# Driverless floor sweeper for warehouses and factories

**Who and why**
- Site operators who run their own fleet and pay for its repairs. Staff now sweep by hand between shifts.
- Product: a self-driving indoor machine that sweeps up dry litter, collects it and wipes off the dust film in one pass.
- Volume: 200 a year.

**Work**
- Sweep a path at least 1,050 mm wide.
- Take grit, gravel, nuts and litter up to 20 mm. Fine concrete dust must stay inside.
- Hold 35 litres and 30 kg of debris.
- Travel at about 1.3 m/s in the open and run 5 hours on a charge.
- Climb 8 % ramps with a full load.
- Sweep along walls and rack legs at 0.5 m/s. Touching them must not damage the machine.

**Limits**
- Over everything: 1,300 mm long, 1,400 mm wide, 1,100 mm high.
- 160 kg empty.
- Dry indoor floors with joints and small steps.

**People**
- Pedestrians share the aisles. It must stop for them, and stop when touched at creeping speed.
- Meet ISO 3691-4 for driverless trucks.
- A stopped or flat machine can be pushed away by hand.

**Care**
- One person empties it without tools.
- Sweeping elements and filter come out without tools. The site's fitters change other wear parts with hand tools.

**Cost and maker**
- Selling price €18,000, factory cost €8,000.
- Tooling for the whole machine: €25,000 at most.
- The maker is a sheet-metal and machining shop that assembles machines and buys in drives. Its deburring tumbler takes nothing longer than 300 mm.

---

**What the numbers ask**

I take 130 kg empty as the mass estimate, so 160 kg with debris. An 8 % ramp needs 126 N, and rolling at 2 % adds 31 N. On a 215 mm wheel that is 157 × 0.1075 / 2 = 8.4 N m for each of two driven wheels.

The hardest load is a snag. If a rack leg catches something while both wheels pull at their peak, the machine pushes with whatever the motors give. That force sizes the arms that carry the side brushes.

**Wide path, narrow suction**

A suction head as wide as the path is the obvious layout. Air demand grows with width: against a 594 mm head drawing 350 W, a 1,050 mm one needs about 620 W. That alone exceeds the 600 W at which a 3 kWh battery lasts five hours. It would also carry a rigid edge along every wall.

Two 366 mm side brushes bring the litter inward instead. They span 1,190 mm and overlap the roller's 540 mm of tufts by about 41 mm a side. Behind and beside the wheels, a 6 mm aluminium frame, 1,044 mm wide, carries a dust cloth for the film.

**Where bin and battery go**

A low hopper would shorten the dust path. Between the chassis rails there is 434 × 181 mm, so 35 litres needs 446 mm of length. That is the place of the battery and the lifts.

The battery lies there, across the machine, and keeps 25 kg low. The bin sits above the deck, 552 × 240 × 302 mm inside, or 40 litres. Filter box and blower stack on top and end 978 mm above the floor, which sets the height at 999 mm.

Lead-acid cells at about 35 Wh/kg would weigh 86 kg and bring the machine to 191 kg. Lithium iron phosphate, 25.6 V and 120 Ah, holds 3,072 Wh.

**Drive**

Two bought hub motors and one castor turn the machine on the spot without a steering axis. Each motor gives 14 N m rated and 30 N m peak, and includes encoder, seal, bearings and spring brake. At 115 rpm they give 1.29 m/s.

Half the full weight on one wheel is 785 N. It acts 36.5 mm outside the clamp, so the flatted 20 mm hollow shaft sees 29 N m, about 41 MPa. The clamps are milled 6061 under a 6 mm steel floor plate.

**Arms that give way**

At peak the wheels push with 2 × 30 / 0.1075 = 558 N. A rigid arm would take that, and the impact, at every touch. Each arm therefore swings 45° either way and floats 10 mm down and 30 mm up, on a 12 mm hardened rod in sealed slide-rotary ball bushes.

The return spring pulls about 105 N at 16.7 mm from the pivot, or 1.8 N m, which balances the drag of the turning brush. A switch halts the robot after 18° of rearward swing.

At the end of the swing, 558 N × 142 mm = 79 N m passes through a 10 mm hexagon into a lever of 42CrMo4 and a steel post. In the aluminium arm the hexagon's peak pressure is about 270 MPa, against a yield of about 275. That doesn't show that it holds, since play and the blow add to the pressure: the hexagon must be longer or wider.

The brush motor gives 2 N m at 90 rpm, 19 W. A brushless gear motor fits under the can, and its seat in the arm takes the heat.

**Getting 20 mm litter into a slim head**

The front steel ends 25 mm above the floor, behind a slit rubber lip. The roller sits toward the rear wall and throws forward into a gallery, 22 mm deep with new tufts. A 40 mm hose follows. At 45 L/s its air moves at 36 m/s, which I expect to lift gravel and nuts.

Gauge wheels carry the head, and it rolls 2° each way on a pin. The motor's 0.5 N m becomes 0.53 N m through a 15:16 belt. The roller can be set 5 mm lower as it wears.

Head and mop each hang on a bought self-locking actuator. Its 1,500 N is far more than they weigh, so the board limits its current. Slots at the lower pins let both ride up over a bump.

**Skin for the tooling cap**

Injection moulds for covers this size would break the €25,000 cap. Shell and base cover are rotomoulded polyethylene, 5 mm thick, opened by a router. The cap is vacuum formed, and doors and hatches are laser-cut ABS.

Chassis and upper frame are mostly laser-cut steel; in the chassis, tabs locate the pieces for welding. Long plates don't fit the tumbler, so on floor plate, head channel, lip strips and cloth frame the edges that a hand meets under the robot are broken 0.3 mm on the mill. Two places still lack this and must get it before release: the cloth frame's steel carrier, 386 mm long, and the end of the head channel, which lies bare while the roller is out. The rims of bin and tray, also too long for the tumbler, are drawn sharp and need the same.

A separate bumper strip would leave the corners bare. The whole base cover slides 20 mm on six guides instead, against two springs, and two flags then leave their switches.

**Stopping, wiring and leads**

Lidar, switches and computer act on a halt that resets itself. The stop button drops both contactors and closes the brakes. A release button opens the brakes from backup cells.

Leads pass grommets in floor, deck and panel. Each brush lead lies in a groove of its arm. All shell wiring meets in one connector, so the shell lifts off after that plug, two door stays and six nuts.

**Assembly and emptying**

The welded chassis takes wheels, castor and arms. Head and mop come up from below with their rods. Deck, base cover, electronics, upper frame and shell follow from above, and the battery slides in from the left.

The bin leaves through the right door on slides that fall by 3°. Over 450 mm it sinks 24 mm and so comes off its seal.

**Check**

- Path 1,050 mm: met, 1,190 mm.
- Litter of 20 mm: the passage is 22 mm with new tufts; pickup to be tested. Larger pieces stay on the floor.
- Dust retention and wiping: to be tested. The filter has no dust class yet; one fit for concrete dust must be specified.
- 35 litres: missed. The tub holds 40 to the brim, but above about 29 the litter closes the air's way under the baffles. The missing 6 litres take 6 / (5.52 × 2.4) = 0.45 dm, so tub, doorways and machine must grow by 45 mm plus a gap for the air; the height limit leaves 101. This counts level litter; how it heaps under the inlet, which is at one end, is to be tested. 30 kg: met, the full bin's 34 kg and about 4 kg of tray and rails hang on slides for 50 kg. Stability with a full bin drawn out: to be tested.
- About 1.3 m/s: met, 1.29.
- 5 hours: to be tested. On paper it is 3,072 / 600 = 5.1, with hardly any reserve. Five hours take 98 % of a new battery, so an aged one falls short: the battery must grow or the draw shrink.
- 8 % ramp: met, 8.4 of 14 N m. Brake hold: to be tested. Joints and small steps: to be tested.
- Length: met, 1,151 of 1,300 mm with the arms swung forward. Width: met, 1,238 of 1,400 mm with both arms straight out. Height: met, 999 of 1,100 mm.
- 160 kg: met on the 130 kg estimate; to be weighed.
- Walls at 0.5 m/s: missed where an arm snags, the rest to be tested. A snag at full speed can spoil an arm's seat. Held against its stop at full push, the lever's 1,900 N put about 1,900 × 59.5 / 30.5 = 3.7 kN on the upper ball bush, far more than the 410 N for which a plain ball bush of this size is rated. The stop post yields at its skin if fully loaded with the arm more than about 19 mm up. The blow of 160 kg at 0.5 m/s brings ½ × 160 × 0.5² = 20 J, and a stiffer arm only makes it harder, so the arm's stops must yield. Rod, hexagon, bushes and post must be sized anew for this push and for what the stops pass on; the housings grow with them, and the base cover must clear them over the arm's whole range. The cloth frame stands out 122 mm beyond the skirt on each side; only its two rubber buffers let it give way, and no switch watches it. Each end needs a soft safety edge wired to the halt, deeper than the way the machine takes to stop from creeping speed. The model below has none of the changes this list asks for, and it can't be released before they are in.
- Stop for people and ISO 3691-4: missed at the cloth frame, which halts nothing when touched until it has its safety edges; the rest to be tested, and the safety functions' performance levels to be worked out. The bumper protects only up to 0.2 m/s; above that, lidar and camera must.
- Pushing a dead machine: provided; to be tested.
- One-person emptying: missed at full load. It needs no tools, but a full bin weighs about 34 kg, too much for one person to lift regularly. A tipping trolley that takes the bin off its tray must come with the machine, and adds to the factory cost. Until one has been chosen and tried with a full bin, the miss stands.
- Care: met. The side brushes snap off, and the filter has four thumb screws. Two more, behind the right hatch, hold the head's end block away from the belt. Once it is off, the roller draws out sideways, with its 40 mm of tufts through an end 63 mm wide and under the skirt, 98 mm above the floor. These screws stand 20 mm apart, since at 15 mm their 16 mm heads would overlap; whether they stay tight is to be tested. The lips need hand tools.
- Price, factory cost and tooling: not costed. Rotomoulded covers, laser-cut parts and bought drives serve them, but quotes for 200 a year must still be set against the €8,000 and the €25,000.

Also open: the brush motor needs a heat run. With an arm folded right back and more than about 13 mm up, the fully pressed bumper meets the arm's lever. An arm raised over 25 mm meets the skirt near the end of its rearward swing. Neither collision may stay: the base cover must be reshaped there, or the arm's float shortened.

design.py (build123d, millimetres) builds the pieces and their assembly, and ends with product, the parts list, where each made piece names the folder of its shop programs. Part 1 of 6:

FILE: design.py
"""Autonomous industrial floor sweeper. Forward is -y; the origin lies on the floor under the middle of the drive axle."""
import functools
import math

from build123d import *


MIN = (Align.CENTER, Align.CENTER, Align.MIN)
MAX = (Align.CENTER, Align.CENTER, Align.MAX)
CUT = Mode.SUBTRACT
SIDES = (-1, 1)  # right, left
PITCH = {3: 0.5, 4: 0.7, 5: 0.8, 6: 1.0, 8: 1.25}
CORE = {3: 2.5, 4: 3.3, 5: 4.2, 6: 5.0, 8: 6.8}
CLEAR = {3: 3.4, 4: 4.5, 5: 5.5, 6: 6.6, 8: 9}
CLINCH = {4: 5.4, 5: 6.4, 6: 8.7}  # holes of self-clinching nuts
STANDOFF = {3: 4.2, 4: 7.1}  # holes of self-clinching standoffs
TAB, TAB_PLAY = 12, 0.2  # tabs and spigots locate what is welded
EDGE_BREAK = 0.3  # on cut edges that a hand meets under the robot; the mop carrier and the head channel's ends still lack it

# Shell
WALL = 5  # rotomoulded polyethylene
EDGE_R, ROOM_R, BASE_ROOM_R = 6, 4, 2.5  # moulded edges, outside and inside
RIM_R, RIM_ROOM_R = 9, 5  # at the shell's floor and rim
SHELL_Z, NECK_Z = 327, 323  # lower edge of the shell, top of the neck
SHELL_HALF, SHELL_LEAN, SHELL_REAR = 380, 4, 266
SHELL_FRONT = [(327, -486), (490, -472), (650, -450), (810, -419), (970, -380)]  # height, front
SHELL_R_FRONT, SHELL_R_REAR = 115, 100
RIM_Z, RIM_SLOPE = 930, 4.6  # the seam under the cap, over the axle
WELL_HALF, WELL_REAR, WELL_R, WELL_FRONT, WELL_EAR = 317, 205, 30, 9, (262, 142)  # opening through the neck; an ear in each rear corner carries a flag
SHELL_WELL = (WELL_HALF, WELL_REAR, -455, WELL_R, 70)  # half width, rear, front, radii: the shell's floor passes over the frame and its loom
ROOF_OPENING = (245, 200, -365, 40, 40)  # with the cap off, a hand reaches the plugs, the hose and the blower
SHELL_STUD_X, SHELL_STUD_Y = 336, (165, -40, -225)
SHELL_STUDS = [(side * SHELL_STUD_X, y) for side in SIDES for y in SHELL_STUD_Y]
SHELL_HOLE, SHELL_SPACER, SHELL_WASHER = 15, (6.4, 12, WALL), (6.4, 25, 1.5)  # the nuts clamp the spacers, and the polyethylene can grow
GUIDE_SPACER, SHELL_PAD = (6.4, 12, 7), (6.4, 40, 2)  # the shell stands on pads, under which the base cover slides
LIGHT_EDGE, LIGHT_W, LIGHT_T = [(-254, 862), (-305, 607), (-340, 383)], 17, 8
LIGHT_LIP = 0.7
SONAR_SIDE = [(174, 459), (174, 405), (-277, 442), (-288, 390)]  # y, z
SONAR_FRONT_X, SONAR_FRONT_Z = (193, 247), 407
SONAR_REAR = (230, 432)  # x, z
SONAR_D, SONAR_THREAD, SONAR_HOLE = 28, 18, 18.5
BUTTON_THREAD, BUTTON_HOLE = 22, 22.5  # 22 mm panel standard
BUTTONS = [(150, z) for z in (870, 780, 730, 420, 680)]  # stop, start, power, charging and brake release: x, z on the rear wall
SCREEN_AT, SCREEN, SCREEN_HOLES, SCREEN_CABLE_HOLE = (0, 820), (190, 120, 14), (150, 75), 20

# Side recess and door
DOOR_X, DOOR_LEAN = 398, 5  # the floor of the recess, carried down to the ground
RECESS_FLOOR = [(133, 391), (133, 778), (7, 840), (-177, 839), (-255, 391)]
RECESS_MOUTH = [(162, 381), (156, 822), (28, 885), (-179, 859), (-269, 380)]
RECESS_DEPTH, RECESS_R = 18, (11, 17, 6, 6, 7)
DOOR_OUTLINE, DOOR_R = [(113, 417), (113, 760), (2, 813), (-162, 813), (-234, 417)], (16, 22, 6, 6, 12)
DOOR_T, DOOR_GAP, DOOR_SWING = 5, 2, 92
SLOT_AT, SLOT = (-39, 625), (90, 16)
CUP_DEPTH, CUP_WALL, CUP_RIM = 18, 2, 7
HINGE_Y, HINGE_DEPTH, HINGE_HEIGHTS, HINGE_EYE_R, HINGE_BORE, HINGE_MOUTH = 137, 10.5, (455, 672), 4.5, 5.4, 7
LUG_T, EAR_T, HINGE_PIN, PIN_HOLE = 70, 15, (5, 45), (5, 30)
WELD_GAP = 0.1
LUG_FOOT = WALL + WELD_GAP - HINGE_DEPTH
LUG_OUTLINE = [(-21, LUG_FOOT), (-11, LUG_FOOT), (-11, -HINGE_EYE_R), (HINGE_EYE_R, -HINGE_EYE_R), (HINGE_EYE_R, HINGE_EYE_R), (-21, HINGE_EYE_R)]  # about the axis: rearward, inward
NECK_RADII, EAR_FOOT, SPOKE_HALF = (26, 38), 62, 5.8  # the ear's neck swings round the jamb
CATCH, CATCH_MAGNET_X, CATCH_POCKET, CATCH_AT = (44, 60, 9), 11, 18, (-205, 570)
MAGNET, MAGNET_STUD, STRIKER = (10, 4.5), 7, (14, 1.5)
STAY_AT, STAY_EYE, STAY_HOLE, STAY_ANCHOR = (20, 780), (40, 14, EAR_T), 5, (302, -20)  # a short cord inside the doorway keeps the open door from being forced against its hinges
DOOR_SWITCH_AT, DOOR_TARGET, DOOR_TARGET_HEIGHT = (305, -100), (36, 9, 8), 771

# Cameras
SIDE_CAMERA_FACE, SIDE_CAMERA_BODY, SIDE_CAMERA_WINDOW = (104, 42, 2), (76, 20, 24), (82, 27)
LENS_FIELD, LENS_BEZEL = (80, 23), (1.5, 1)  # the bezel: wide, high
CAMERA_SCREWS, CAMERA_STUDS, CAMERA_STUD_L, CAMERA_PLUG_HOLE = 45, 94, 12, 16
HOOD_AT, HOOD_TILT, HOOD_LENGTH = (0, -425, 844), 47, 64  # the camera looks down by this angle
HOOD_FACE, HOOD_ROOT = (69, 60, 32), (60, 54, 25)  # half width below and above, height
HOOD_LAND = 1.6  # its roof ends on the shell in a blunt edge this high
PANE_RIM = 1.5  # the hood shows as a rim round its window
FRONT_CAMERA, CRADLE_WALL, PANE_T = (90, 21, 22), 2.5, 1.5
HOOD_WINDOW, HOOD_WINDOW_Z, HOOD_SCREW_X, HOOD_SCREW_Z = (97, 37), 853, 56, 853

# Cap
CAP_TOP, CAP_EDGE_R = 999, 9
CAP_WALL, CAP_SEAM = 3.5, 0.3
CAP_LIP = (340, 270, -398, 100, 120)  # trimmed upright along this outline, its flared front ends in a lip
CAP_ROWS = [  # share of the height, half width, rear, front, corner radius at the rear and at the front
    (-0.12, 338, 267, -424, 98, 120), (0, 336, 265, -403, 100, 115), (0.15, 334, 263, -378, 102, 109), (0.33, 331, 261, -360, 105, 103),
    (0.54, 327, 259, -346, 108, 97), (0.77, 323, 256, -335, 111, 92), (1, 318, 253, -328, 114, 88)]
BOSS_D, BOSS_X, BOSS_REAR_Y, BOSS_FRONT_Y, BOSS_PILOT = 24, 270, 170, -260, (6, 14)  # for an M5 insert

# Base cover. All of it is the bumper: at a touch on the nose or a corner it slides rearward against two springs, and its flags leave their switches
BASE_HALF, BASE_REAR, BASE_R_REAR = 400, 270, 105
SKIRT_Z, DECK_Z, LIP = 98, 272, 28
NOSE_Y, NOSE_KNEE_Z, NOSE_KNEE_R, NOSE_TOP_Y = -611, 191, 34, -486
NOSE_R, DECK_R = 80, 100
NOTCH_REAR_Z, NOTCH_FRONT_Z, NOTCH_R, NOTCH_LEAN = 144, 154, 16, 20
NOTCH_REAR_Y, NOTCH_SIDE_Y, NOTCH_FRONT_X = 100, -501, 232
NECK, NECK_R = [(372, 255), (372, -277), (50, -398)], (95, 30, 20)
BUMPER_TRAVEL, BUMPER_SLOT, BUMPER_SPARE = 20, 14.5, 3  # the rear slots are its stops, and the others are longer
LIP_GAP_HALF, LIP_GAP_Y = 90, -605  # here the nose has no lip, and so clears the castor
FLAG, FLAG_AT, FLAG_SCREWS, FLAG_EYE = (38, 36, 4), (287, 150), [(side * 10, 8) for side in SIDES], (-12, -12)
SWITCH, SWITCH_HOLES, SWITCH_SLOT, SWITCH_GAP, BUMPER_SWITCH_X = (20, 15, 12), 12, 3, 2, 296  # a switch is set to its gap in its slots, and opens at 4
BUMPER_SPRING = dict(wire=1.2, outer=12, active_coils=40, free_length=68, fitted_length=110)
HATCH_REAR, HATCH_FRONT, HATCH_TOP, HATCH_R, HATCH_GAP = -30, -270, 200, 10, 1.5
HATCHES = {-1: (HATCH_FRONT, HATCH_TOP), 1: (-418, 248)}  # front and top; the battery passes the left one
HATCH_CATCH_Z, HATCH_CUT, FINGER_NOTCH = 155, 9, (80, 21)  # the notch in the sill lets fingers behind the hatch
LIDAR_Y, LIDAR_D, LIDAR_H, LIDAR_FOOT, LIDAR_HOLES = -440, 50, 46, (70, 70, 6), (57, 31)
LIDAR_CABLE_Z, LIDAR_SLOT, LIDAR_PLUG_HOLE, LIDAR_STANDOFF = 290, 12.5, 18, 10  # it stands on the chassis, and its foot hides the slots in the cover

# Chassis
FLOOR_Z, FLOOR_T, SHEET = 128, 6, 3
FLOOR_TOP = FLOOR_Z + FLOOR_T
FLOOR_OUTLINE = [(223, 234), (223, 80), (245, 58), (245, -58), (223, -80), (223, -195), (368, -195), (368, -394), (345, -420), (345, -559), (110, -559), (80, -571)]
FLOOR_R, FLOOR_WINDOW = (6, 20, 10, 10, 20, 4, 10, 10, 20, 40, 20, 20), (105, (160, 110))
RAIL_X, RAIL_FLANGE, RAIL_FLANGE_END, RAIL_TAB_Y = 217, 33, -280, (170, -140)
PLATFORM_Z = NECK_Z - WALL  # top of the steel deck
RAIL_TOP = PLATFORM_Z - SHEET
RAIL_OUTLINE = [(230, FLOOR_TOP), (230, RAIL_TOP), (RAIL_FLANGE_END, RAIL_TOP), (RAIL_FLANGE_END, 290), (-310, 262), (-470, 262), (-470, 230), (-425, 230), (-425, 165), (-550, 165), (-550, FLOOR_TOP)]
RAIL_R = (0, 0, 0, 10, 10, 10, 3, 10, 10, 15, 0)
RAIL_WINDOWS = [((-135, 215), (60, 110)), ((10, 250), (140, 60)), ((165, 225), (70, 110))]  # middle, size
BULKHEAD_Y, BULKHEAD_Z, BULKHEAD_RIM = (222, -85), (FLOOR_TOP + RAIL_TOP) / 2, (45, 20)
BRIDGE_W, BRIDGE_LEG, BRIDGE_Y, BRIDGE_Z = 62, 30, LIDAR_Y + 8, DECK_Z - WALL
LIDAR_Z = BRIDGE_Z - SHEET + LIDAR_STANDOFF
DECK_INSET, DECK_SCREW_X, DECK_SCREW_Y, FOOT_SCREW_Y = 15, 236, (170, -250), (98, -160)
DECK_FRONT = WELL_FRONT + BUMPER_TRAVEL + 2  # inside the neck
RAIL_DRIVER_HOLE, BRIDGE_DRIVER_HOLE = 9, 14
GROMMET_HOLE, GROMMET_BORE = 40, 32
DECK_GROMMETS = [(side * x, y) for side in SIDES for x, y in ((75, -318), (285, -235))] + [(285, -165)]
SMALL_GROMMET_HOLE, SMALL_GROMMET_BORE = 16, 12
FLOOR_GROMMETS = [(side * x, y) for side in SIDES for x, y in ((328, -490), (275, -412))]
WHEEL_GROMMETS = [(side * 120, 0) for side in SIDES]  # they pass the hub motors' plugs
BATTERY, BATTERY_Y, BATTERY_PLAY = (690, 196, 108), -294, 2  # it lies on the floor plate in a window of each rail, and slides out to the left
BATTERY_FOOT, BATTERY_HOLES, BATTERY_HANDLE, BATTERY_STOP = (22, 144), 120, (90, 32, 200), (172, 18, 6)
BATTERY_PLUG, BATTERY_SOCKET_L, BATTERY_PLUG_AT = (30, 40, 46), 14, (310, 205)  # thread, across, long; it lies in the rear face, behind the left hatch
BREAKER, BREAKER_AT, BREAKER_HOLES = (48, 74, 40), (283, -70), 58

# Cliff sensors
# From full speed, with a full bin and 0.1 s of delay, the robot stops in 370. The front beams meet the floor 510 ahead of the castor,
# the rear ones 385 behind the axle; those at the sides look straight down, 65 outside the wheels.
SENSOR, SENSOR_HOLES, SENSOR_WINDOW = (36, 14, 9), 28, (26, 42)
CLIFF_FRONT, CLIFF_SIDE, CLIFF_REAR, CLIFF_TILT, CLIFF_WINDOW_Y = (245, -388), (345, -340), (198, 205), 30, -425
BRACKET_T, BRACKET_W, BRACKET_FOOT, BRACKET_LEG, BRACKET_MARGIN = 2, 38, 22, 29, 8
APRON_T, APRON_GAP, APRON_LAP, APRON_SCREW_X = 2, 4, 20, (20, 130, 250)
VENTS, VENT = [(side * 150, -386 - 14 * k) for side in SIDES for k in range(5)], (130, 9)  # air outlet under the overhang

# Wheels
WHEEL_D, WHEEL_W, WHEEL_X, RIM_D, DISC_D, WHEEL_SCREW_R = 215, 55, 280, 178, 140, 77
AXLE_Z = WHEEL_D / 2
AXLE_D, AXLE_FLATS = 20, 17  # hub motor shaft
WHEEL_CLAMP, WHEEL_CLAMP_X, CAP_PLATE_T = (50, 96, 28), RAIL_X + SHEET / 2, 8
CLAMP_SCREWS, CAP_SCREWS, CLAMP_THREAD = (28, 76), (28, 40), 19
CASTOR_Y, CASTOR_D, CASTOR_W, CASTOR_TRAIL = -528, 100, 32, 38
CASTOR_PLATE, CASTOR_HOLES = (100, 85, 3), (80, 60)  # top plate of a 100 mm castor

# Guides of brush arms, head and mop
ROD_D, ROD_THREAD = 12, 20  # hardened shaft, ground to h6
BUSH_D, BUSH_L, BUSH_PLAY, BUSH_BOND = 21, 30, 0.04, 0.03  # sealed ball bushes, which don't jam under a tilting load; they are bonded in
GUIDE_D, GUIDE_FLANGE, GUIDE_FLANGE_T, GUIDE_BELOW, GUIDE_ABOVE, PIVOT_BELOW, PIVOT_ABOVE, GUIDE_SCREW_R = 30, 58, 6, 14, 76, 18.5, 42, 22.5
GUIDE_BOTTOM, GUIDE_TOP, PIVOT_BOTTOM, PIVOT_TOP = FLOOR_TOP - GUIDE_BELOW, FLOOR_TOP + GUIDE_ABOVE, FLOOR_TOP - PIVOT_BELOW, FLOOR_TOP + PIVOT_ABOVE

# Side brushes
PIVOT_X, PIVOT_Y, ARM_L, ARM_ANGLE = 294, -528, 142, 34
ARM_SWING = 45  # each way: a wall folds the arm in behind the line of the flank, and the skirt ends its way to the rear
ARM_FLOAT, ARM_DROP = 30, 10  # the brush rests on the floor, and follows a dip or its own wear
ARM_ROOT_D, ARM_END_D, ARM_WAIST = 68, 75, (70, 23)
ARM_LOW, ARM_MID, ARM_HIGH = 46, 64, 73
ARM_RAMP_BELOW, ARM_RAMP_ABOVE, RAMP_R = (45, 88), (62, 96), 12
ARM_GROOVE = (73, 129, 5, 5)  # from, to, wide, deep: for the motor lead
SEAT_D, SEAT_PLAY, PIVOT_THREAD = 10, 0.05, 13  # the pivot rod ends in two hexagons, which clock the lever to the arm
CAN_D, CAN_TOP_D, CAN_H = 57, 45, 67
CAN_WALL, CAN_SCREW_R, INSERT, SINK_D = 2.5, 23, (4, 6), 6.8
GEAR_D, GEAR_L, GEARBOX_L, GEAR_BOSS, GEAR_SCREW_R, GEAR_SHAFT, GEAR_SHAFT_L = 36, 67, 39.5, 22, 14, 8, 25
GEAR_SEAT_D, GEAR_SINK = 36.5, 4  # the gear motor stands in a seat in the arm, which takes its heat
HUB_D, HUB_Z, HUB_T, HUB_PILOT, HUB_PILOT_L, HUB_SET_SCREW = 62, 55, 8, 24, 22, 6
HUB_PIN, HUB_PIN_R, HUB_GROOVE = (5, 16), 23, (22.6, 3, 19)  # groove: diameter, width, lower flank below the flange
SNAP_T, SNAP_W, SNAP_BEAD = 1.8, 9, 0.5  # the brush's four fingers; it is pulled off by hand while the arm is held up
BRUSH_D, BRUSH_DISC_D, BRUSH_TOP, BRUSH_DISC_T, BRUSH_TUFTS = 366, 112, 62, 15, 90
LEVER_T, LEVER_ANGLE, LEVER_HUB, LEVER_RIM, SLOT_R, SLOT_PLAY = 8, 120 - ARM_ANGLE, 14, 15.5, 42, 0.3
LEVER_L, EYE_ANGLE, LEVER_EYE, LEVER_TIP = 58, 74, 5, 5
ANCHOR_R, EYE_LEAD = 203, 12  # the eye stands this many degrees ahead of the line from the pivot to the spring's anchor
RETURN_SPAN = math.sqrt(ANCHOR_R ** 2 + LEVER_L ** 2 - 2 * ANCHOR_R * LEVER_L * math.cos(math.radians(EYE_LEAD)))
ARM_SWITCH_R, ARM_SWITCH_ANGLE = 24.5, -33  # it sees the stop post once the arm has swung 18 degrees rearward
LEVER_Z = PIVOT_TOP + ARM_DROP
STOP_D, STOP_FOOT, STOP_H = 14, (22, 26), LEVER_Z + LEVER_T + ARM_FLOAT - FLOOR_TOP
POST_D, POST_H, POST_THREAD = 18, 45, 16
FLOAT_SPRING = dict(wire=1.2, outer=20, active_coils=10, free_length=65, fitted_length=PIVOT_BOTTOM - ARM_MID)
RETURN_SPRING = dict(wire=2.5, outer=20, active_coils=29, free_length=105, fitted_length=RETURN_SPAN)

# Pickup head
HEAD_Y, HEAD_HALF, HEAD_W, HEAD_TOP, HEAD_LOW = -149, 305, 74, 54, 3
CHANNEL_W, CHANNEL_T, CHANNEL_LOW, END_T, END_PLUG, END_LEG, END_LOBE_R = 67, 2, 14, 8, 14, 13, 19
MOUTH_Z = 25  # behind the front lip the steel ends this high, and the flaps swing right up to it clear of the tufts
CHANNEL_HALF = HEAD_HALF - END_T
END_SCREW_X, END_SCREW_Y, END_THREAD, PLATE_THREAD = CHANNEL_HALF - END_PLUG / 2, (-25, -5), 10, 10.5  # at the idler end they are thumb screws, which free the roller
LIP_T, LIP_Z, LIP_NOTCH, LIP_NOTCH_STEP, STRIP_T, STRIP_W = 1.5, (1, 48), (14, 11), 70, 2, 12
FLAP_W, FLAP_T, FLAP_SLIT = 35, 0.8, 1.2  # the front lip is slit into light flaps, which the suction draws ajar and litter folds in
LIP_SCREW_X, LIP_SCREW_Z, LIP_WEAR = (-255, -85, 85, 255), 40, 4  # slots let a worn lip be set lower
GAUGE_D, GAUGE_BORE, GAUGE_W, GAUGE_RACE, GAUGE_SHOULDER, GAUGE_ROOM = 40, 10, 7, 15, 13, 43  # a wheel at each end carries the head
GAUGE_Y = (0, -22)  # behind the lobe on the right, ahead of the drive stub on the left
KEEL_ANGLE, SHOE_HALF, STUB_HOLE = 30, 22, 10
ROLLER_D, ROLLER_CORE, ROLLER_HALF, STUB_D, STUB_L = 36, 14, 281, 10, 25
ROLLER_PLAY, ROLLER_LEAD, ROLLER_ROWS = 2, 360, 3  # the core slides on its stubs by the play
ROLLER_Y, ROLLER_Z = 10.5, ROLLER_D / 2  # it runs at the rear wall and throws forward, into a gallery that passes a 24 ball to the port
ROLLER_WEAR = 5  # as its tufts wear, the roller is set lower by up to this
COLLAR_D, RING_SHOULDER, STUB_COLLAR = 13, (10, 0.5), CHANNEL_HALF - END_PLUG - ROLLER_HALF
HOLDER_W, HOLDER_T, HOLDER_TOP, HOLDER_PLAY, HOLDER_R = 20, 11, 47, 0.1, 3  # a bearing holder slides in a groove of each end block
HOLDER_SCREW_Z, HOLDER_SLOT, ADJUSTER_Y, ADJUSTER_THREAD = (33, 42), 5, 4, 16.5
BEARING, BEARING_RING, JOURNAL_D, BEARING_SEAT = (8, 16, 5), 10.6, 8.009, 15.99  # 688 on an m5 journal, in an N7 seat
DRIVE_PIN, DRIVE_PIN_X, STUB_FLAT = (3, 14), 275, 0.5
BELT_PITCH, BELT_W, BELT_C, SMALL_TEETH, LARGE_TEETH = 3, 15, 80.25, 15, 16  # HTD 3M, 207 long
BELT_LEAN = math.degrees(math.asin(ROLLER_Y / BELT_C))
PULLEY_X, PULLEY_HUB, PULLEY_HUB_D, PULLEY_FACE, PULLEY_FLANGE = HEAD_HALF + 31, 7.5, 16, 16.3, 1.2  # the hubs face outward
MOTOR_Z, MOTOR_D, MOTOR_L, MOTOR_PILOT, MOTOR_SCREW_R, MOTOR_SHAFT = ROLLER_Z + math.sqrt(BELT_C ** 2 - ROLLER_Y ** 2), 57, 76, 25, 19, 6
PLATE_SCREWS, GUARD_SCREWS = [(-13, 47), (26.5, 44), (26.5, 22)], [(side * 29, 66) for side in SIDES]
GUARD_R, GUARD_NOSE_R, GUARD_WAIST_Z, GUARD_DEPTH, GUARD_WALL = 21, 11, (58, 76), 31, 1.5
HEAD_ROD_X, HEAD_LIFT_X, SPIGOT_X, HEAD_LIFT, HEAD_DROP, HEAD_ROLL = 130, -55, 55, 40, 5, 2
YOKE_T, YOKE_W, YOKE_HALF, YOKE_RING, YOKE_WINDOW, YOKE_Z = 15, 31, 143, 72, 52, HEAD_TOP + 5
YOKE_TOP, YOKE_SINK, ROLL_Z, ROLL_PIN, ROLL_HOLE, ROLL_EAR = YOKE_Z + YOKE_T, 13.7, YOKE_Z + YOKE_T / 2, (8, 40), 8.3, (30, 23)
SPIGOT_D, SPIGOT_L, TUBE_WALL = 45, 95, 1.5
SOCKET_FLANGE, SOCKET_BORE, SOCKET_WALL, SOCKET_ROOM, SOCKET_BODY, SOCKET_H, SOCKET_SCREW_R = 88, 56, 4, 58, 68, 100, 38
WIPER_BORE, SOCKET_Z = 44, FLOOR_TOP + 0.8 * LIP_T  # the socket squeezes the wiper's rim

# Lifts
LIFT_CLOSED, LIFT_PIN, LIFT_EYE, LIFT_TUBE, LIFT_MOTOR, LIFT_GEAR = 155, 6.4, 20, 33, 38, 30
LIFT_EAR, LIFT_EAR_T, LIFT_EAR_H, LIFT_PIN_H, LIFT_PIN_L, LIFT_PIN_PLAY = 24, 4, 40, 31, 30, 0.3
LIFT_FLOAT = 20  # the slot takes the last 10 of the stroke, and 10 for a bump
LIFT_EAR_Y = (LIFT_PIN_L - LIFT_PIN_PLAY - LIFT_EAR_T) / 2
LIFT_TOP_Z, LIFT_OPENING = HEAD_TOP + LIFT_PIN_H + LIFT_CLOSED + HEAD_LIFT, (32, 58)
GUIDE_ROD_L = GUIDE_TOP - YOKE_TOP + HEAD_DROP

# Mop frame
MOP_Z, MOP_T = 44, 6
MOP_OUTLINE, MOP_R = [(340, 246), (405, 215), (540, 58), (455, -8), (328, 130)], (6, 30, 40, 40, 6)
MOP_WING_WINDOW = [(384, 210), (516, 60), (457, 15), (346, 137)]
MOP_WINDOWS = [((255, 190), (120, 80)), ((158, 190), (40, 80)), ((45, 190), (70, 80))]
MOP_Y, MOP_ROD_X, CARRIER_HALF, CARRIER_W, CARRIER_TOP = 183, 80, 103, 66, 87
CARRIER_FOOT = ((152, 190), (82, 108))  # middle, size
CARRIER_SCREWS, CARRIER_SINK = [(side * 185, y) for side in SIDES for y in (144, 236)], 9
BUFFER_D, BUFFER_H, BUFFER_PLATE, BUFFER_STUD, BUFFER_THREAD = 25, 20, 2, 18, 6  # on two rubber buffers the mop rolls, and swings back from a snag
MOP_RANGE = [HEAD_TOP - CARRIER_TOP - HEAD_DROP, HEAD_TOP - CARRIER_TOP + HEAD_LIFT]

# Upper frame and dust path
BIN_HALF, BIN_MIDDLE, BIN_W, BIN_Z, BIN_T, BIN_RIM, SEAM_INSET = 278, -31, 248, (445, 749), 2, 14, 2
BIN_SIDE_Y, BAFFLE_X, BAFFLE_H, GRIP_D, GRIP_Z = BIN_W / 2 - SEAM_INSET, 150, 80, 22, 715
BAFFLE_Z, GRIP_L = BIN_Z[1] - 2 * BIN_T - BAFFLE_H / 2, 2 * (BAFFLE_X + SEAM_INSET) + BIN_T
KEY, KEY_PLAY = (240, 10, 4), 1.5
KEY_X = BIN_HALF + KEY_PLAY + KEY[2] / 2
TRAY_X, TRAY_W, TRAY_RIM, TRAY_T, TRAY_SCREW_X, TRAY_SIGHT_HOLE = (-305, 295), 260, 14, 2, (-280, 262), 60
SLIDE_L, SLIDE_T, SLIDE_WEB, SLIDE_ACCESS, SLIDE_Z = 610, 12.7, 1.5, 11, 475
SLIDE_TRAVEL = 450  # brings the bin's grip out of the door, and with a full bin still keeps the robot's centre of mass well inside the wheels
SLIDE_SLOPE = 3  # the slides fall toward the door, so the bin sinks off its seal as it comes out
RIVET_HOLE, RIVET_HEAD, RIVET_L = 7, (10, 1), 12
FRAME_TUBE, FRAME_WALL, FRAME_TOP, FOOT_T, FOOT_W = 25, 2, 760, 4, 36
FRAME_Y = [BIN_MIDDLE + side * (TRAY_W / 2 + SLIDE_T + RIVET_HEAD[1] + FRAME_TUBE / 2) for side in SIDES]
ROOF_HALF, ROOF_Y = 312, (-266, 146)
FILTER_X, FILTER, FILTER_PLAY, FILTER_FLANGE, FILTER_FLANGE_T, FILTER_HOLES, FILTER_STANDOFF = -50, (370, 180, 60), 3, (428, 206), 3, (410, 140), 10
FILTER_BOX, BOX_T = (384, 190, 95), 2
BOX_TOP = FRAME_TOP + SHEET + FILTER_BOX[2]
LEAF_T, LEAF_W, LEAF_HOLES, LEAF_X, SHAKER_X, SHAKER, SHAKER_FOOT = 1.5, 42, 32, (-184, -160, -65), -90, (20, 44), 4.5  # along the box: the leaf's foot, step and tip
LEAF_FREE, SHAKER_GROMMET_AT, SHAKER_GROMMET = 2, (-135, 0), (8, 4)  # degrees by which the filter lifts the leaf; place, hole and bore
INLET_X, INLET_L, HOSE_BORE, HOSE_D, HOSE_Y, HOSE_BEND, HOSE_ARCH_Z = 205, 45, 40, 46, -203, (240, 410), 819  # 45 L/s is 36 m/s in it, which lifts gravel and nuts
CUFF_D, CUFF_BORE, CUFF_L = SPIGOT_D + HOSE_D - HOSE_BORE, SPIGOT_D - 0.2, 31  # a cuff is stretched over its neck
HANDLE_Z, HANDLE_SPAN, BIN_SENSOR_AT, VACUUM_SENSOR_AT = 690, 120, (225, 35), (140, 50)  # the vacuum sensor is placed from the middle of the filter box
GASKET, GASKET_W, GASKET_T = (396, 206), 10, 6  # closed-cell EPDM sponge, squeezed to 4 by the filter's screws
SEAL_W, SEAL_H, SEAL_R = 19, 15, 20  # a hollow profile with a closed skin, squeezed by 4
FILTER_Z = FRAME_TOP + SHEET - FILTER_STANDOFF + FILTER_FLANGE_T
BLOWER_D, BLOWER_H, BLOWER_EYE, BLOWER_SCREW_R = 145, 120, 56, 84
EYE_SLOTS, EYE_SLOT_W, EYE_BAR = (40, 58, 58, 40), 9, 3  # a finger can't reach the impeller

# Electronics
PANEL_Y, PANEL_T, PANEL_HALF, PANEL_FLANGE, PANEL_SCREW_X = -236, 2, 215, 28, 203
UNITS = {  # width, height, depth
    "computer": (190, 125, 50), "wheel drive": (150, 97, 32), "roller driver": (100, 62, 28), "converter": (110, 70, 32), "safety relay": (170, 55, 45), "brake release": (100, 60, 45),
    "contactor": (80, 55, 50), "second contactor": (80, 55, 50), "precharge relay": (80, 45, 35), "main fuses": (140, 70, 36), "drive fuses": (140, 70, 36), "shell connector": (120, 50, 52)}
ON_PANEL = {"computer": (-110, 660), "wheel drive": (-130, 525), "roller driver": (12, 525), "converter": (145, 525), "safety relay": (-10, 430), "brake release": (-150, 430)}  # x, z
ON_DECK = {"contactor": (25, -27), "main fuses": (140, -20), "drive fuses": (-90, -20), "shell connector": (-150, 160), "second contactor": (25, 45), "precharge relay": (25, 125)}  # in reach when the tray is out
PANEL_GROMMETS = [(x, 360) for x in (-180, -115, 130)]
CONNECTOR_HOOD_H = 20
UNIT_FOOT, UNIT_FOOT_T = 14, 4
BOARD_AT, BOARD, BOARD_HOLES, BOARD_PROPS, STANDOFF_H = (112, 660), (190, 100, 1.6), (180, 90), [(8, -45), (5, 33)], 10
PLUG_ROW = 41
PLUGS = {  # middles of the board's sockets
    **{name: (x, -PLUG_ROW) for name, x in (("supply", -60), ("stop loop", -42), ("head lift", -22), ("mop lift", -2), ("right brush", 22), ("left brush", 42), ("blower", 58))},
    **{name: (x, PLUG_ROW) for name, x in (("right light", -81), ("right sonars", -68), ("right cliff", -51), ("can", -35), ("battery", -19), ("power button", -2), ("bin", 13), ("vacuum", 27), ("left cliff", 46), ("left sonars", 66), ("left light", 80))}}


# ---------------------------------------------------------------- outlines and features
def tan(degrees):
    return math.tan(math.radians(degrees))


def polar(radius, degrees):
    return radius * math.cos(math.radians(degrees)), radius * math.sin(math.radians(degrees))


def rounded(points, radii, plane=Plane.XY):
    """A polygon with a radius at each corner."""
    radii = radii if isinstance(radii, (tuple, list)) else [radii] * len(points)
    corners, edges = [], []
    for k, r in enumerate(radii):
        before, here, after = (Vector(*points[(k + n) % len(points)]) for n in (-1, 0, 1))
        a, b = (before - here).normalized(), (after - here).normalized()
        half = math.radians(a.get_angle(b)) / 2
        run = r / math.tan(half)
        corners.append((here + a * run, here + (a + b).normalized() * (r / math.sin(half) - r), here + b * run))
    for (start, middle, end), following in zip(corners, corners[1:] + corners[:1]):
        if (end - start).length > 1e-6:
            edges.append(Edge.make_three_point_arc(start, middle, end))
        if (following[0] - end).length > 1e-6:
            edges.append(Edge.make_line(end, following[0]))
    face = Face(Wire(edges))
    return plane * (face if face.normal_at().Z > 0 else -face)


def grown(points, by):
    """A polygon with each side moved outward."""
    turn = math.copysign(1, sum(a[0] * b[1] - b[0] * a[1] for a, b in zip(points, points[1:] + points[:1])))
    out = []
    for k in range(len(points)):
        before, here, after = (Vector(*points[(k + n) % len(points)]) for n in (-1, 0, 1))
        a, b = (way.normalized().cross(Vector(0, 0, turn)) for way in (here - before, after - here))
        corner = here + (a + b) * (by / (1 + a.dot(b)))
        out.append((corner.X, corner.Y))
    return out


def bent(points, t, plane):
    """The section of a sheet that is folded along a line and lies to its left; the inner radius is one thickness."""
    ways = [(Vector(*b) - Vector(*a)).normalized() for a, b in zip(points, points[1:])]
    lefts = [Vector(-way.Y, way.X) for way in ways]
    other = [tuple(Vector(*p) + (a + b) * (t / (1 + a.dot(b))))[:2] for p, a, b in zip(points, lefts[:1] + lefts, lefts + lefts[-1:])]
    near = [2 * t if a.cross(b).Z > 0 else t for a, b in zip(ways, ways[1:])]
    return rounded(points + other[::-1], [0, *near, 0, 0, *(3 * t - r for r in reversed(near)), 0], plane)


def window(middle, size, r, plane=Plane.XY):
    return rounded([(middle[0] + a * size[0] / 2, middle[1] + b * size[1] / 2) for a, b in ((1, 1), (-1, 1), (-1, -1), (1, -1))], r, plane)


def mortise(middle, size, plane=Plane.XY):
    """The slot that takes a tab."""
    return window(middle, [length + TAB_PLAY for length in size], 0, plane)


def grid(size, middle=(0, 0)):
    return [(middle[0] + a * size[0] / 2, middle[1] + b * size[1] / 2) for a in SIDES for b in SIDES]


def ring(radius, count, middle=(0, 0), start=0):
    return [(middle[0] + x, middle[1] + y) for x, y in (polar(radius, start + 360 * k / count) for k in range(count))]


def facing(point, way):
    return Plane(point, z_dir=way).location


def level(points, z, up=1):
    """Places at one height that face up or down."""
    return [Location((x, y, z), (0 if up > 0 else 180, 0, 0)) for x, y in points]


def drilled(places, d, depth):
    with Locations(*places):
        Cylinder(d / 2, depth, align=MAX, mode=CUT)


def tapped(places, size, depth):
    """A blind thread over its core hole."""
    drilled(places, size, depth)
    drilled(places, CORE[size], depth + 2.5 * PITCH[size])


def turned(points):
    """A body of revolution about z from its half section: radius, height."""
    revolve(rounded(points, 0, Plane.XZ), Axis.Z)


def hexagon(across_flats, z, height, mode=Mode.ADD):
    extrude(rounded(ring(across_flats / math.sqrt(3), 6), 0, Plane.XY.offset(z)), height, mode=mode)


def creases(part):
    """The sharp edges of a body: those that stand out, and the hollow ones."""
    meeting, found = {}, ([], [])
    for face in part.faces():
        for edge in face.edges():
            meeting.setdefault(edge, []).append(face)
    for edge, faces in meeting.items():
        point = edge.position_at(0.5)
        a, b = faces[0].normal_at(point), faces[-1].normal_at(point)
        if a.get_angle(b) > 12:
            found[part.is_inside(point + (a - b).normalized())].append(edge)
    return found


def both_sides(half):
    return half + [(-x, y) for x, y in reversed(half)]


def plan(half, rear, front, r_rear, r_front, plane):
    return rounded(both_sides([(half, rear), (half, front)]), (r_rear, r_front, r_front, r_rear), plane)


def inside_neck(x, inset):
    """A point so far inside the front of the neck."""
    (x0, y0), (x1, y1) = grown(both_sides(NECK), -inset)[1:3]
    return x, max(y0 + (abs(x) - x0) * (y1 - y0) / (x1 - x0), y1)


def neck_front(half, inset):
    return [inside_neck(half, inset), grown(both_sides(NECK), -inset)[2]]


def neck_plan(inset, z, front=None):
    radii, (half, rear) = [max(r - inset, 8) for r in NECK_R], NECK[0]
    return rounded(both_sides([(half - inset, rear - inset), *neck_front(half - inset, front or inset)]), radii + radii[::-1], Plane.XY.offset(z))


def leaning(side, x, lean):
    """A side plane that leans in: its x runs along the robot's y, and its y upward."""
    return Plane((side * x, 0, 0), (0, 1, 0), (math.cos(math.radians(lean)), 0, side * math.sin(math.radians(lean))))


RIM = Plane((0, 0, RIM_Z), (1, 0, 0), (0, -math.sin(math.radians(RIM_SLOPE)), math.cos(math.radians(RIM_SLOPE))))
DOOR = leaning(1, DOOR_X, DOOR_LEAN)
FLANK_X = SHELL_HALF + SHELL_Z * tan(SHELL_LEAN)
PANEL = Plane((0, PANEL_Y - PANEL_T, 0), (1, 0, 0), (0, -1, 0))
REAR = Plane((0, SHELL_REAR, 0), (1, 0, 0), (0, 1, 0))
HOOD = Plane(HOOD_AT, (1, 0, 0), (0, -polar(1, HOOD_TILT)[0], -polar(1, HOOD_TILT)[1]))


# ---------------------------------------------------------------- bodies of the skin


def recess_core():
    """Outline and plane of floor and mouth of the left side recess, before its edges are rounded."""
    far = [(a[0] + 1.5 * (b[0] - a[0]), a[1] + 1.5 * (b[1] - a[1])) for a, b in zip(RECESS_FLOOR, RECESS_MOUTH)]
    return [(grown(corners, -EDGE_R / 2), DOOR.offset(EDGE_R + out)) for corners, out in ((RECESS_FLOOR, 0), (far, 1.5 * RECESS_DEPTH))]


@functools.cache
def recess(grow):
    with BuildPart() as pocket:
        loft([rounded(corners, [r + more for r in RECESS_R], plane) for (corners, plane), more in zip(recess_core(), (0, 8))], ruled=True)
        offset(amount=EDGE_R + grow)
    return pocket.part


@functools.cache
def shell_body(inset):
    with BuildPart() as body:
        loft([plan(SHELL_HALF - (z - SHELL_Z) * tan(SHELL_LEAN) - inset, SHELL_REAR - inset, front + inset * 1.02, SHELL_R_REAR - inset, SHELL_R_FRONT - inset, Plane.XY.offset(z)) for z, front in SHELL_FRONT])
        split(bisect_by=RIM.offset(-inset), keep=Keep.BOTTOM)
        if inset:
            split(bisect_by=Plane.XY.offset(SHELL_Z + inset), keep=Keep.TOP)
        fillet(creases(body.part)[0], RIM_ROOM_R if inset else RIM_R)
        add([recess(inset), recess(inset).mirror(Plane.YZ)], mode=CUT)
        fillet(creases(body.part)[0], ROOM_R if inset else EDGE_R)
    return body.part


def nose_rows(inset):
    """Height and front of the nose: its upright bumper, its knee, and the slope up to the deck."""
    slope = math.atan2(NOSE_TOP_Y - NOSE_Y, DECK_Z - NOSE_KNEE_Z)
    knee_z, r = NOSE_KNEE_Z - NOSE_KNEE_R * math.tan(slope / 2), NOSE_KNEE_R - inset
    knee = [(knee_z + r * math.sin(slope * k / 3), NOSE_Y + NOSE_KNEE_R - r * math.cos(slope * k / 3)) for k in range(4)]
    z, y = knee[-1]
    return [(SKIRT_Z + inset, NOSE_Y + inset), knee[0]], knee, [knee[-1], (DECK_Z - inset, y + (DECK_Z - inset - z) * math.tan(slope))]


def notch_profile(at, way, high, grow, plane):
    """The skirt steps up beyond a place."""
    low = SKIRT_Z - 20
    foot = at - way * (20 * tan(NOTCH_LEAN) + grow / math.cos(math.radians(NOTCH_LEAN)))
    knee = foot + way * (high + grow - low) * tan(NOTCH_LEAN)
    return rounded([(foot, low), (knee, high + grow), (at + way * 300, high + grow), (at + way * 300, low)], (0, NOTCH_R + grow, 0, 0), plane)


@functools.cache
def base_body(inset):
    with BuildPart() as corner:
        extrude(notch_profile(NOTCH_SIDE_Y, -1, NOTCH_FRONT_Z, inset, Plane.YZ), BASE_HALF + 50)
        extrude(notch_profile(NOTCH_FRONT_X, 1, NOTCH_FRONT_Z, inset, Plane.XZ), -NOSE_Y + 50, mode=Mode.INTERSECT)
    with BuildPart() as body:
        for rows in nose_rows(inset):
            loft([plan(BASE_HALF - inset, BASE_REAR - inset, front, BASE_R_REAR - inset, NOSE_R - inset + (DECK_R - NOSE_R) * (front - NOSE_Y - inset) / (NOSE_TOP_Y - NOSE_Y), Plane.XY.offset(z)) for z, front in rows])
        extrude(neck_plan(inset, DECK_Z - inset), NECK_Z - DECK_Z)
        extrude(notch_profile(NOTCH_REAR_Y, 1, NOTCH_REAR_Z, inset, Plane.YZ), BASE_HALF + 50, both=True, mode=CUT)
        add([corner.part, corner.part.mirror(Plane.YZ)], mode=CUT)
        fillet(creases(body.part)[1], EDGE_R + inset)
        fillet(creases(body.part)[0], BASE_ROOM_R if inset else EDGE_R)
    return body.part


def cap_height(y, inset=0):
    return (CAP_TOP - inset - RIM_Z) / math.cos(math.radians(RIM_SLOPE)) - y * tan(RIM_SLOPE)


@functools.cache
def cap_body(inset):
    """The cap, with its seam on z = 0."""
    rears, fronts = ([Vector(0, row[k], row[0] * cap_height(row[k])) for row in CAP_ROWS] for k in (2, 3))
    sections = []
    for k, (share, half, _, _, r_rear, r_front) in enumerate(CAP_ROWS):
        below, above = max(k - 1, 0), min(k + 1, len(CAP_ROWS) - 1)
        rear, front = (ends[k] + (ends[above] - ends[below]).normalized().cross(Vector(-way, 0, 0)) * inset for ends, way in ((rears, 1), (fronts, -1)))
        plane = Plane(front, (1, 0, 0), Vector(1, 0, 0).cross(rear - front))
        sections.append(plan(half - 0.9 * inset, (rear - front).length, 0, r_rear - inset, r_front - 1.1 * inset, plane))
    with BuildPart() as body:
        loft(sections)
        if inset:
            split(bisect_by=Plane((0, 0, cap_height(0, inset)), z_dir=(0, tan(RIM_SLOPE), 1)), keep=Keep.BOTTOM)
        fillet(body.faces().sort_by(Axis.Z)[-1].edges(), CAP_EDGE_R - inset)
    return body.part


# ---------------------------------------------------------------- places on the skin
def on_skin(point, way):
    """Where a line from inside leaves the shell, facing outward."""
    spot, normal = max(shell_body(0).find_intersection_points(Axis(point, way)), key=lambda hit: hit[0].dot(Vector(way)))
    return facing(spot, normal * math.copysign(1, normal.dot(Vector(way))))


@functools.cache
def sonar_places():
    return ([on_skin((0, y, z), (side, 0, 0)) for side in SIDES for y, z in SONAR_SIDE] + [on_skin((side * x, 0, SONAR_FRONT_Z), (0, -1, 0)) for side in SIDES for x in SONAR_FRONT_X]
            + [on_rear(side * SONAR_REAR[0], SONAR_REAR[1]) for side in SIDES])


@functools.cache
def hood_screw_places():
    return [on_skin((side * HOOD_SCREW_X, 0, HOOD_SCREW_Z), (0, -1, 0)) for side in SIDES]


def on_rear(x, z):
    return REAR.location * Pos(x, -z)


def on_door(side, y, height, depth=0, toward=1):
    """A place on a door, facing into the robot; its x runs rearward or forward."""
    plane = leaning(side, DOOR_X, DOOR_LEAN)
    return Plane(plane.from_local_coords((y, height, -side * depth)), (0, toward, 0), plane.z_dir * -side).location


def on_hinge(side, height):
    """A place on a door's axis: x rearward, y inward."""
    plane = leaning(side, DOOR_X, DOOR_LEAN)
    return Plane(plane.from_local_coords((HINGE_Y, height, -side * HINGE_DEPTH)), (0, 1, 0), plane.y_dir * side).location


def side_camera_plane(side):
    """The middle of the bevel over the door's clipped corner."""
    a, b, c, d = (plane.from_local_coords(corner) for corners, plane in recess_core() for corner in corners[1:3])
    a, b, c, d = (Vector(side * p.X, p.Y, p.Z) for p in (a, b, c, d))
    return Plane((2 * (a + b) + c + d) / 6, b - a, (b - a).cross(c - a) * -side).offset(-EDGE_R)


def camera_stud_places():
    return [side_camera_plane(side).location * Pos(end * CAMERA_STUDS / 2, 0) for side in SIDES for end in SIDES]


def light_outline(grow=0):
    edges = [(y + grow, z) for y, z in LIGHT_EDGE], [(y - LIGHT_W - grow, z) for y, z in LIGHT_EDGE]
    face = Face(Wire([Edge.make_three_point_arc(*edges[0]), Edge.make_line(edges[0][2], edges[1][2]), Edge.make_three_point_arc(*edges[1][::-1]), Edge.make_line(edges[1][0], edges[0][0])]))
    face = face.fillet_2d(3.2, face.vertices())
    return face if face.normal_at().Z > 0 else -face


def side_openings():
    """Door, light and camera openings of the left side, each in the middle of the wall."""
    return [rounded(grown(DOOR_OUTLINE, DOOR_GAP), [r + DOOR_GAP for r in DOOR_R], DOOR.offset(-WALL / 2)),
            leaning(1, FLANK_X, SHELL_LEAN).offset(-WALL / 2) * light_outline(-LIGHT_LIP), window((0, 0), SIDE_CAMERA_WINDOW, 3.5, side_camera_plane(1).offset(-WALL / 2))]


def well(z):
    radii = (10, 10, 8, 10, 10)
    return rounded(both_sides([(WELL_EAR[0], WELL_REAR), WELL_EAR, (WELL_HALF, WELL_EAR[1]), *neck_front(WELL_HALF, WELL_FRONT)]), radii + radii[::-1], Plane.XY.offset(z))


def bumper_slots(points, pin, width, z, spare=0):
    """Slots in the base cover, along which standing pins run forward."""
    return [window((x, y - BUMPER_TRAVEL / 2), (width, pin + BUMPER_TRAVEL + 2 * spare), width / 2, Plane.XY.offset(z - WALL / 2)) for x, y in points]

def base_slots():
    guides = [slot for at in SHELL_STUDS for slot in bumper_slots([at], GUIDE_SPACER[1], BUMPER_SLOT, NECK_Z, BUMPER_SPARE * (at[1] != SHELL_STUD_Y[0]))]
    return guides + bumper_slots([(side * LIDAR_HOLES[0] / 2, BRIDGE_Y) for side in SIDES], LIDAR_HOLES[1] + LIDAR_SLOT, LIDAR_SLOT, DECK_Z, 1)


def on_flags(*points):
    return [(side * (FLAG_AT[0] + x), FLAG_AT[1] + y) for side in SIDES for x, y in points]


def shell_well():
    return plan(*SHELL_WELL, Plane.XY.offset(SHELL_Z + WALL / 2))


def hood_window(grow=0):
    return window((0, HOOD_WINDOW_Z), [size + 2 * grow for size in HOOD_WINDOW], 3.5, Plane.XZ.offset(380))


def shell_holes():
    """Diameter and places of the drilled holes."""
    return [(SONAR_HOLE, sonar_places()), (SHELL_HOLE, level(SHELL_STUDS, SHELL_Z, -1)), (CLEAR[5], [RIM.location * Pos(side * BOSS_X, y) for side in SIDES for y in (BOSS_REAR_Y, BOSS_FRONT_Y)]),
            (BUTTON_HOLE, [on_rear(*at) for at in BUTTONS]), (SCREEN_CABLE_HOLE, [on_rear(*SCREEN_AT)]),
            (CLEAR[5], [on_rear(*at) for at in grid(SCREEN_HOLES, SCREEN_AT)]), (CLEAR[4], hood_screw_places()), (CLEAR[3], camera_stud_places())]


def base_holes():
    return [(CLEAR[4], level(on_flags(*FLAG_SCREWS), NECK_Z)), (LIDAR_PLUG_HOLE, [facing((0, NECK[2][1], LIDAR_CABLE_Z), (0, -1, 0))])]


def skirt_opening(z):
    half = [(BASE_HALF - LIP, BASE_REAR - LIP), (BASE_HALF - LIP, NOSE_Y + LIP), (LIP_GAP_HALF + 8, NOSE_Y + LIP), (LIP_GAP_HALF, LIP_GAP_Y)]
    radii = [BASE_R_REAR - LIP, NOSE_R - LIP, 8, 8]
    return rounded(both_sides(half), radii + radii[::-1], Plane.XY.offset(z))


def hatch_outline(side, grow, low, plane):
    front, top = HATCHES[side]
    return rounded([(HATCH_REAR + grow, low), (HATCH_REAR + grow, top + grow), (front - grow, top + grow), (front - grow, low)], (0, HATCH_R + grow, HATCH_R + grow, 0), plane)


def finger_notches():
    width, depth = FINGER_NOTCH
    return [window((side * BASE_HALF, (HATCH_REAR + HATCHES[side][0]) / 2), (2 * depth, width), 8, Plane.XY.offset(SKIRT_Z)) for side in SIDES]


# ---------------------------------------------------------------- covers
def make_shell():
    with BuildPart() as shell:
        add(shell_body(0))
        add(shell_body(WALL), mode=CUT)
        extrude(plan(*ROOF_OPENING, Plane.XY.offset(RIM_Z - 50)), 100, mode=CUT)
        extrude(shell_well(), WALL, both=True, mode=CUT)
        for opening in side_openings():
            extrude([opening, opening.mirror(Plane.YZ)], 1.5 * WALL, (1, 0, 0), both=True, mode=CUT)
        extrude(hood_window(), 50, mode=CUT)
        for d, places in shell_holes():
            drilled([place * Pos(Z=1) for place in places], d, WALL + 3)
    return shell.part


def make_base_cover():
    with BuildPart() as base:
        add(base_body(0))
        add(base_body(WALL), mode=CUT)
        extrude(skirt_opening(SKIRT_Z), NOTCH_FRONT_Z + 2 * WALL - SKIRT_Z, mode=CUT)
        extrude(well(NECK_Z), -2 * WALL, mode=CUT)
        extrude(base_slots(), WALL, both=True, mode=CUT)
        for side in SIDES:  # the lip stays as the hatch's sill
            extrude(hatch_outline(side, HATCH_GAP, SKIRT_Z - 10, Plane.YZ.offset(side * BASE_HALF)), -side * HATCH_CUT, mode=CUT)
        extrude(finger_notches(), 2 * WALL, mode=CUT)
        for d, places in base_holes():
            drilled(places, d, WALL + 1)
    return base.part


def make_top_cap():
    with BuildPart() as cap:
        add(cap_body(0))
        add(cap_body(CAP_WALL), mode=CUT)
        extrude(plan(*CAP_LIP, Plane.XY.offset(CAP_SEAM)), 2 * (CAP_TOP - RIM_Z), mode=Mode.INTERSECT)
    return cap.part


def cap_boss(y):
    """Glued under the cap; a thumb screw through the shell's roof, reached through a door, draws it down."""
    with BuildPart() as boss:
        Cylinder(BOSS_D / 2, cap_height(y) + BOSS_D, align=MIN)
        split(bisect_by=Plane((0, 0, cap_height(y, CAP_WALL)), z_dir=(0, tan(RIM_SLOPE), 1)), keep=Keep.BOTTOM)
        drilled(level([(0, 0)], 0, -1), *BOSS_PILOT)
    return boss.part


def make_rear_cap_boss():
    return cap_boss(BOSS_REAR_Y)


def make_front_cap_boss():
    return cap_boss(BOSS_FRONT_Y)


def make_door():
    with BuildPart() as door:
        extrude(rounded(DOOR_OUTLINE, DOOR_R), DOOR_T / 2, both=True)
        extrude(window(SLOT_AT, SLOT, 1), DOOR_T, both=True, mode=CUT)
    return door.part


def side_hatch(side):
    with BuildPart() as hatch:
        extrude(hatch_outline(side, 0, SKIRT_Z, Plane.XY), DOOR_T / 2, both=True)
    return hatch.part


def make_hatch():
    return side_hatch(-1)


def make_battery_hatch():
    return side_hatch(1)


def make_bumper_flag():
    """Its front edge faces a switch, and a spring is hooked in its eye."""
    with BuildPart() as flag:
        extrude(window((0, 0), FLAG[:2], 4), FLAG[2] / 2, both=True)
        drilled(level(FLAG_SCREWS, FLAG[2] / 2), 4, FLAG[2])
        drilled(level([FLAG_EYE], FLAG[2] / 2), CLEAR[4], FLAG[2])
    return flag.part


def make_finger_cup():
    """Closes the door's slot from behind and leaves room for the fingertips."""
    room = (SLOT[0] + 2, SLOT[1] + 14)
    with BuildPart() as cup:
        extrude(window((0, 0), [size + 2 * CUP_RIM for size in room], 5), CUP_WALL)
        extrude(window((0, 0), [size + 2 * CUP_WALL for size in room], 3 + CUP_WALL), CUP_DEPTH)
        extrude(window((0, 0), room, 3), CUP_DEPTH - CUP_WALL, mode=CUT)
    return cup.part


def lug_ends():
    return [level([(0, 0)], side * LUG_T / 2, side)[0] for side in SIDES]


def make_hinge_lug():
    """Welded behind the jamb, from a jig that sits in the door's opening and holds both lugs by their pin holes; it is drilled at both ends, so that it fits either side."""
    with BuildPart() as lug:
        extrude(rounded(LUG_OUTLINE, 0), LUG_T / 2, both=True)
        drilled(lug_ends(), *PIN_HOLE)
    return lug.part


def make_hinge_ear():
    """A swan neck. It is glued to the door while it hangs on its pin and the door is shimmed in its opening; its spoke meets the jamb when the door is open."""
    (inner, outer), seat = NECK_RADII, HINGE_DEPTH - DOOR_T
    spoke = 180 - DOOR_SWING
    with BuildPart() as ear:
        with BuildSketch():
            Circle(outer)
            Circle(inner, mode=CUT)
            add(rounded([(0, 0), polar(2 * outer, spoke), (-2 * outer, 2 * outer), (-2 * outer, 0)], 0), mode=Mode.INTERSECT)
            add(window((-(inner + EAR_FOOT) / 2, -seat / 2), (EAR_FOOT - inner, seat), 0))
            add(Rot(Z=spoke) * rounded([(-HINGE_EYE_R, -HINGE_EYE_R), (outer - 1, -SPOKE_HALF), (outer - 1, SPOKE_HALF), (-HINGE_EYE_R, HINGE_EYE_R)], 4))
        extrude(amount=EAR_T / 2, both=True)
        with Locations(*[level([(0, 0)], side * EAR_T / 2, side)[0] for side in SIDES]):
            CounterSinkHole(HINGE_BORE / 2, HINGE_MOUTH / 2, EAR_T, 90)
    return ear.part


def make_catch_block():
    """Welded behind a jamb, half of it in the opening, with a magnet sunk in that half."""
    with BuildPart() as block:
        extrude(window((0, 0), CATCH[:2], 3), CATCH[2])
        drilled(level([(CATCH_MAGNET_X, 0)], 0, -1), CATCH_POCKET, MAGNET[1] + STRIKER[1])
        drilled(level([(CATCH_MAGNET_X, 0)], 0, -1), CLEAR[3], CATCH[2])
    return block.part


def make_stay_eye():
    """Glued behind the door by its long side; the cord is knotted through it."""
    length, height, thick = STAY_EYE
    with BuildPart() as eye:
        extrude(rounded(both_sides([(length / 2, 0), (length / 2, 3), (6, height)]), (0, 1, 5, 5, 1, 0)), thick / 2, both=True)
        with Locations((0, height / 2)):
            Hole(STAY_HOLE / 2)
    return eye.part


def hood_section(size, depth):
    below, above, high = size
    return rounded(both_sides([(below, -high / 2), (above, high / 2)]), (2, 11, 11, 2), HOOD.offset(-depth))


def make_camera_hood():
    width, height, depth = FRONT_CAMERA
    land = Plane(hood_screw_places()[0]).offset(HOOD_LAND)
    with BuildPart() as cradle:  # reaches in through the shell's window
        extrude(window((0, 0), (width + 2 * CRADLE_WALL, height + 2 * CRADLE_WALL), 2, HOOD.offset(-PANE_T)), -depth - CRADLE_WALL)
        extrude(hood_window(-0.5), 60, mode=Mode.INTERSECT)
    with BuildPart() as hood:
        loft([hood_section(HOOD_FACE, PANE_T), hood_section(HOOD_ROOT, HOOD_LENGTH)])
        split(bisect_by=land)
        extrude(hood.faces().filter_by(land), 2 * HOOD_LAND, -HOOD.y_dir)
        add(shell_body(0), mode=CUT)
        add(cradle.part)
        extrude(window((0, 0), (width + 0.6, height + 0.6), 1, HOOD), -PANE_T - depth, mode=CUT)
        back = HOOD.offset(-PANE_T - depth).location
        drilled([back * Pos(side * CAMERA_SCREWS / 2, 0) for side in SIDES], CLEAR[3], CRADLE_WALL)
        drilled([back * Pos(side * CAMERA_SCREWS / 2, 0, -CRADLE_WALL) for side in SIDES], 7, HOOD_LENGTH)
        drilled([back], CAMERA_PLUG_HOLE, HOOD_LENGTH)
        drilled([place * Pos(Z=-1) * Rot(X=180) for place in hood_screw_places()], 2.7, 13)
    return hood.part
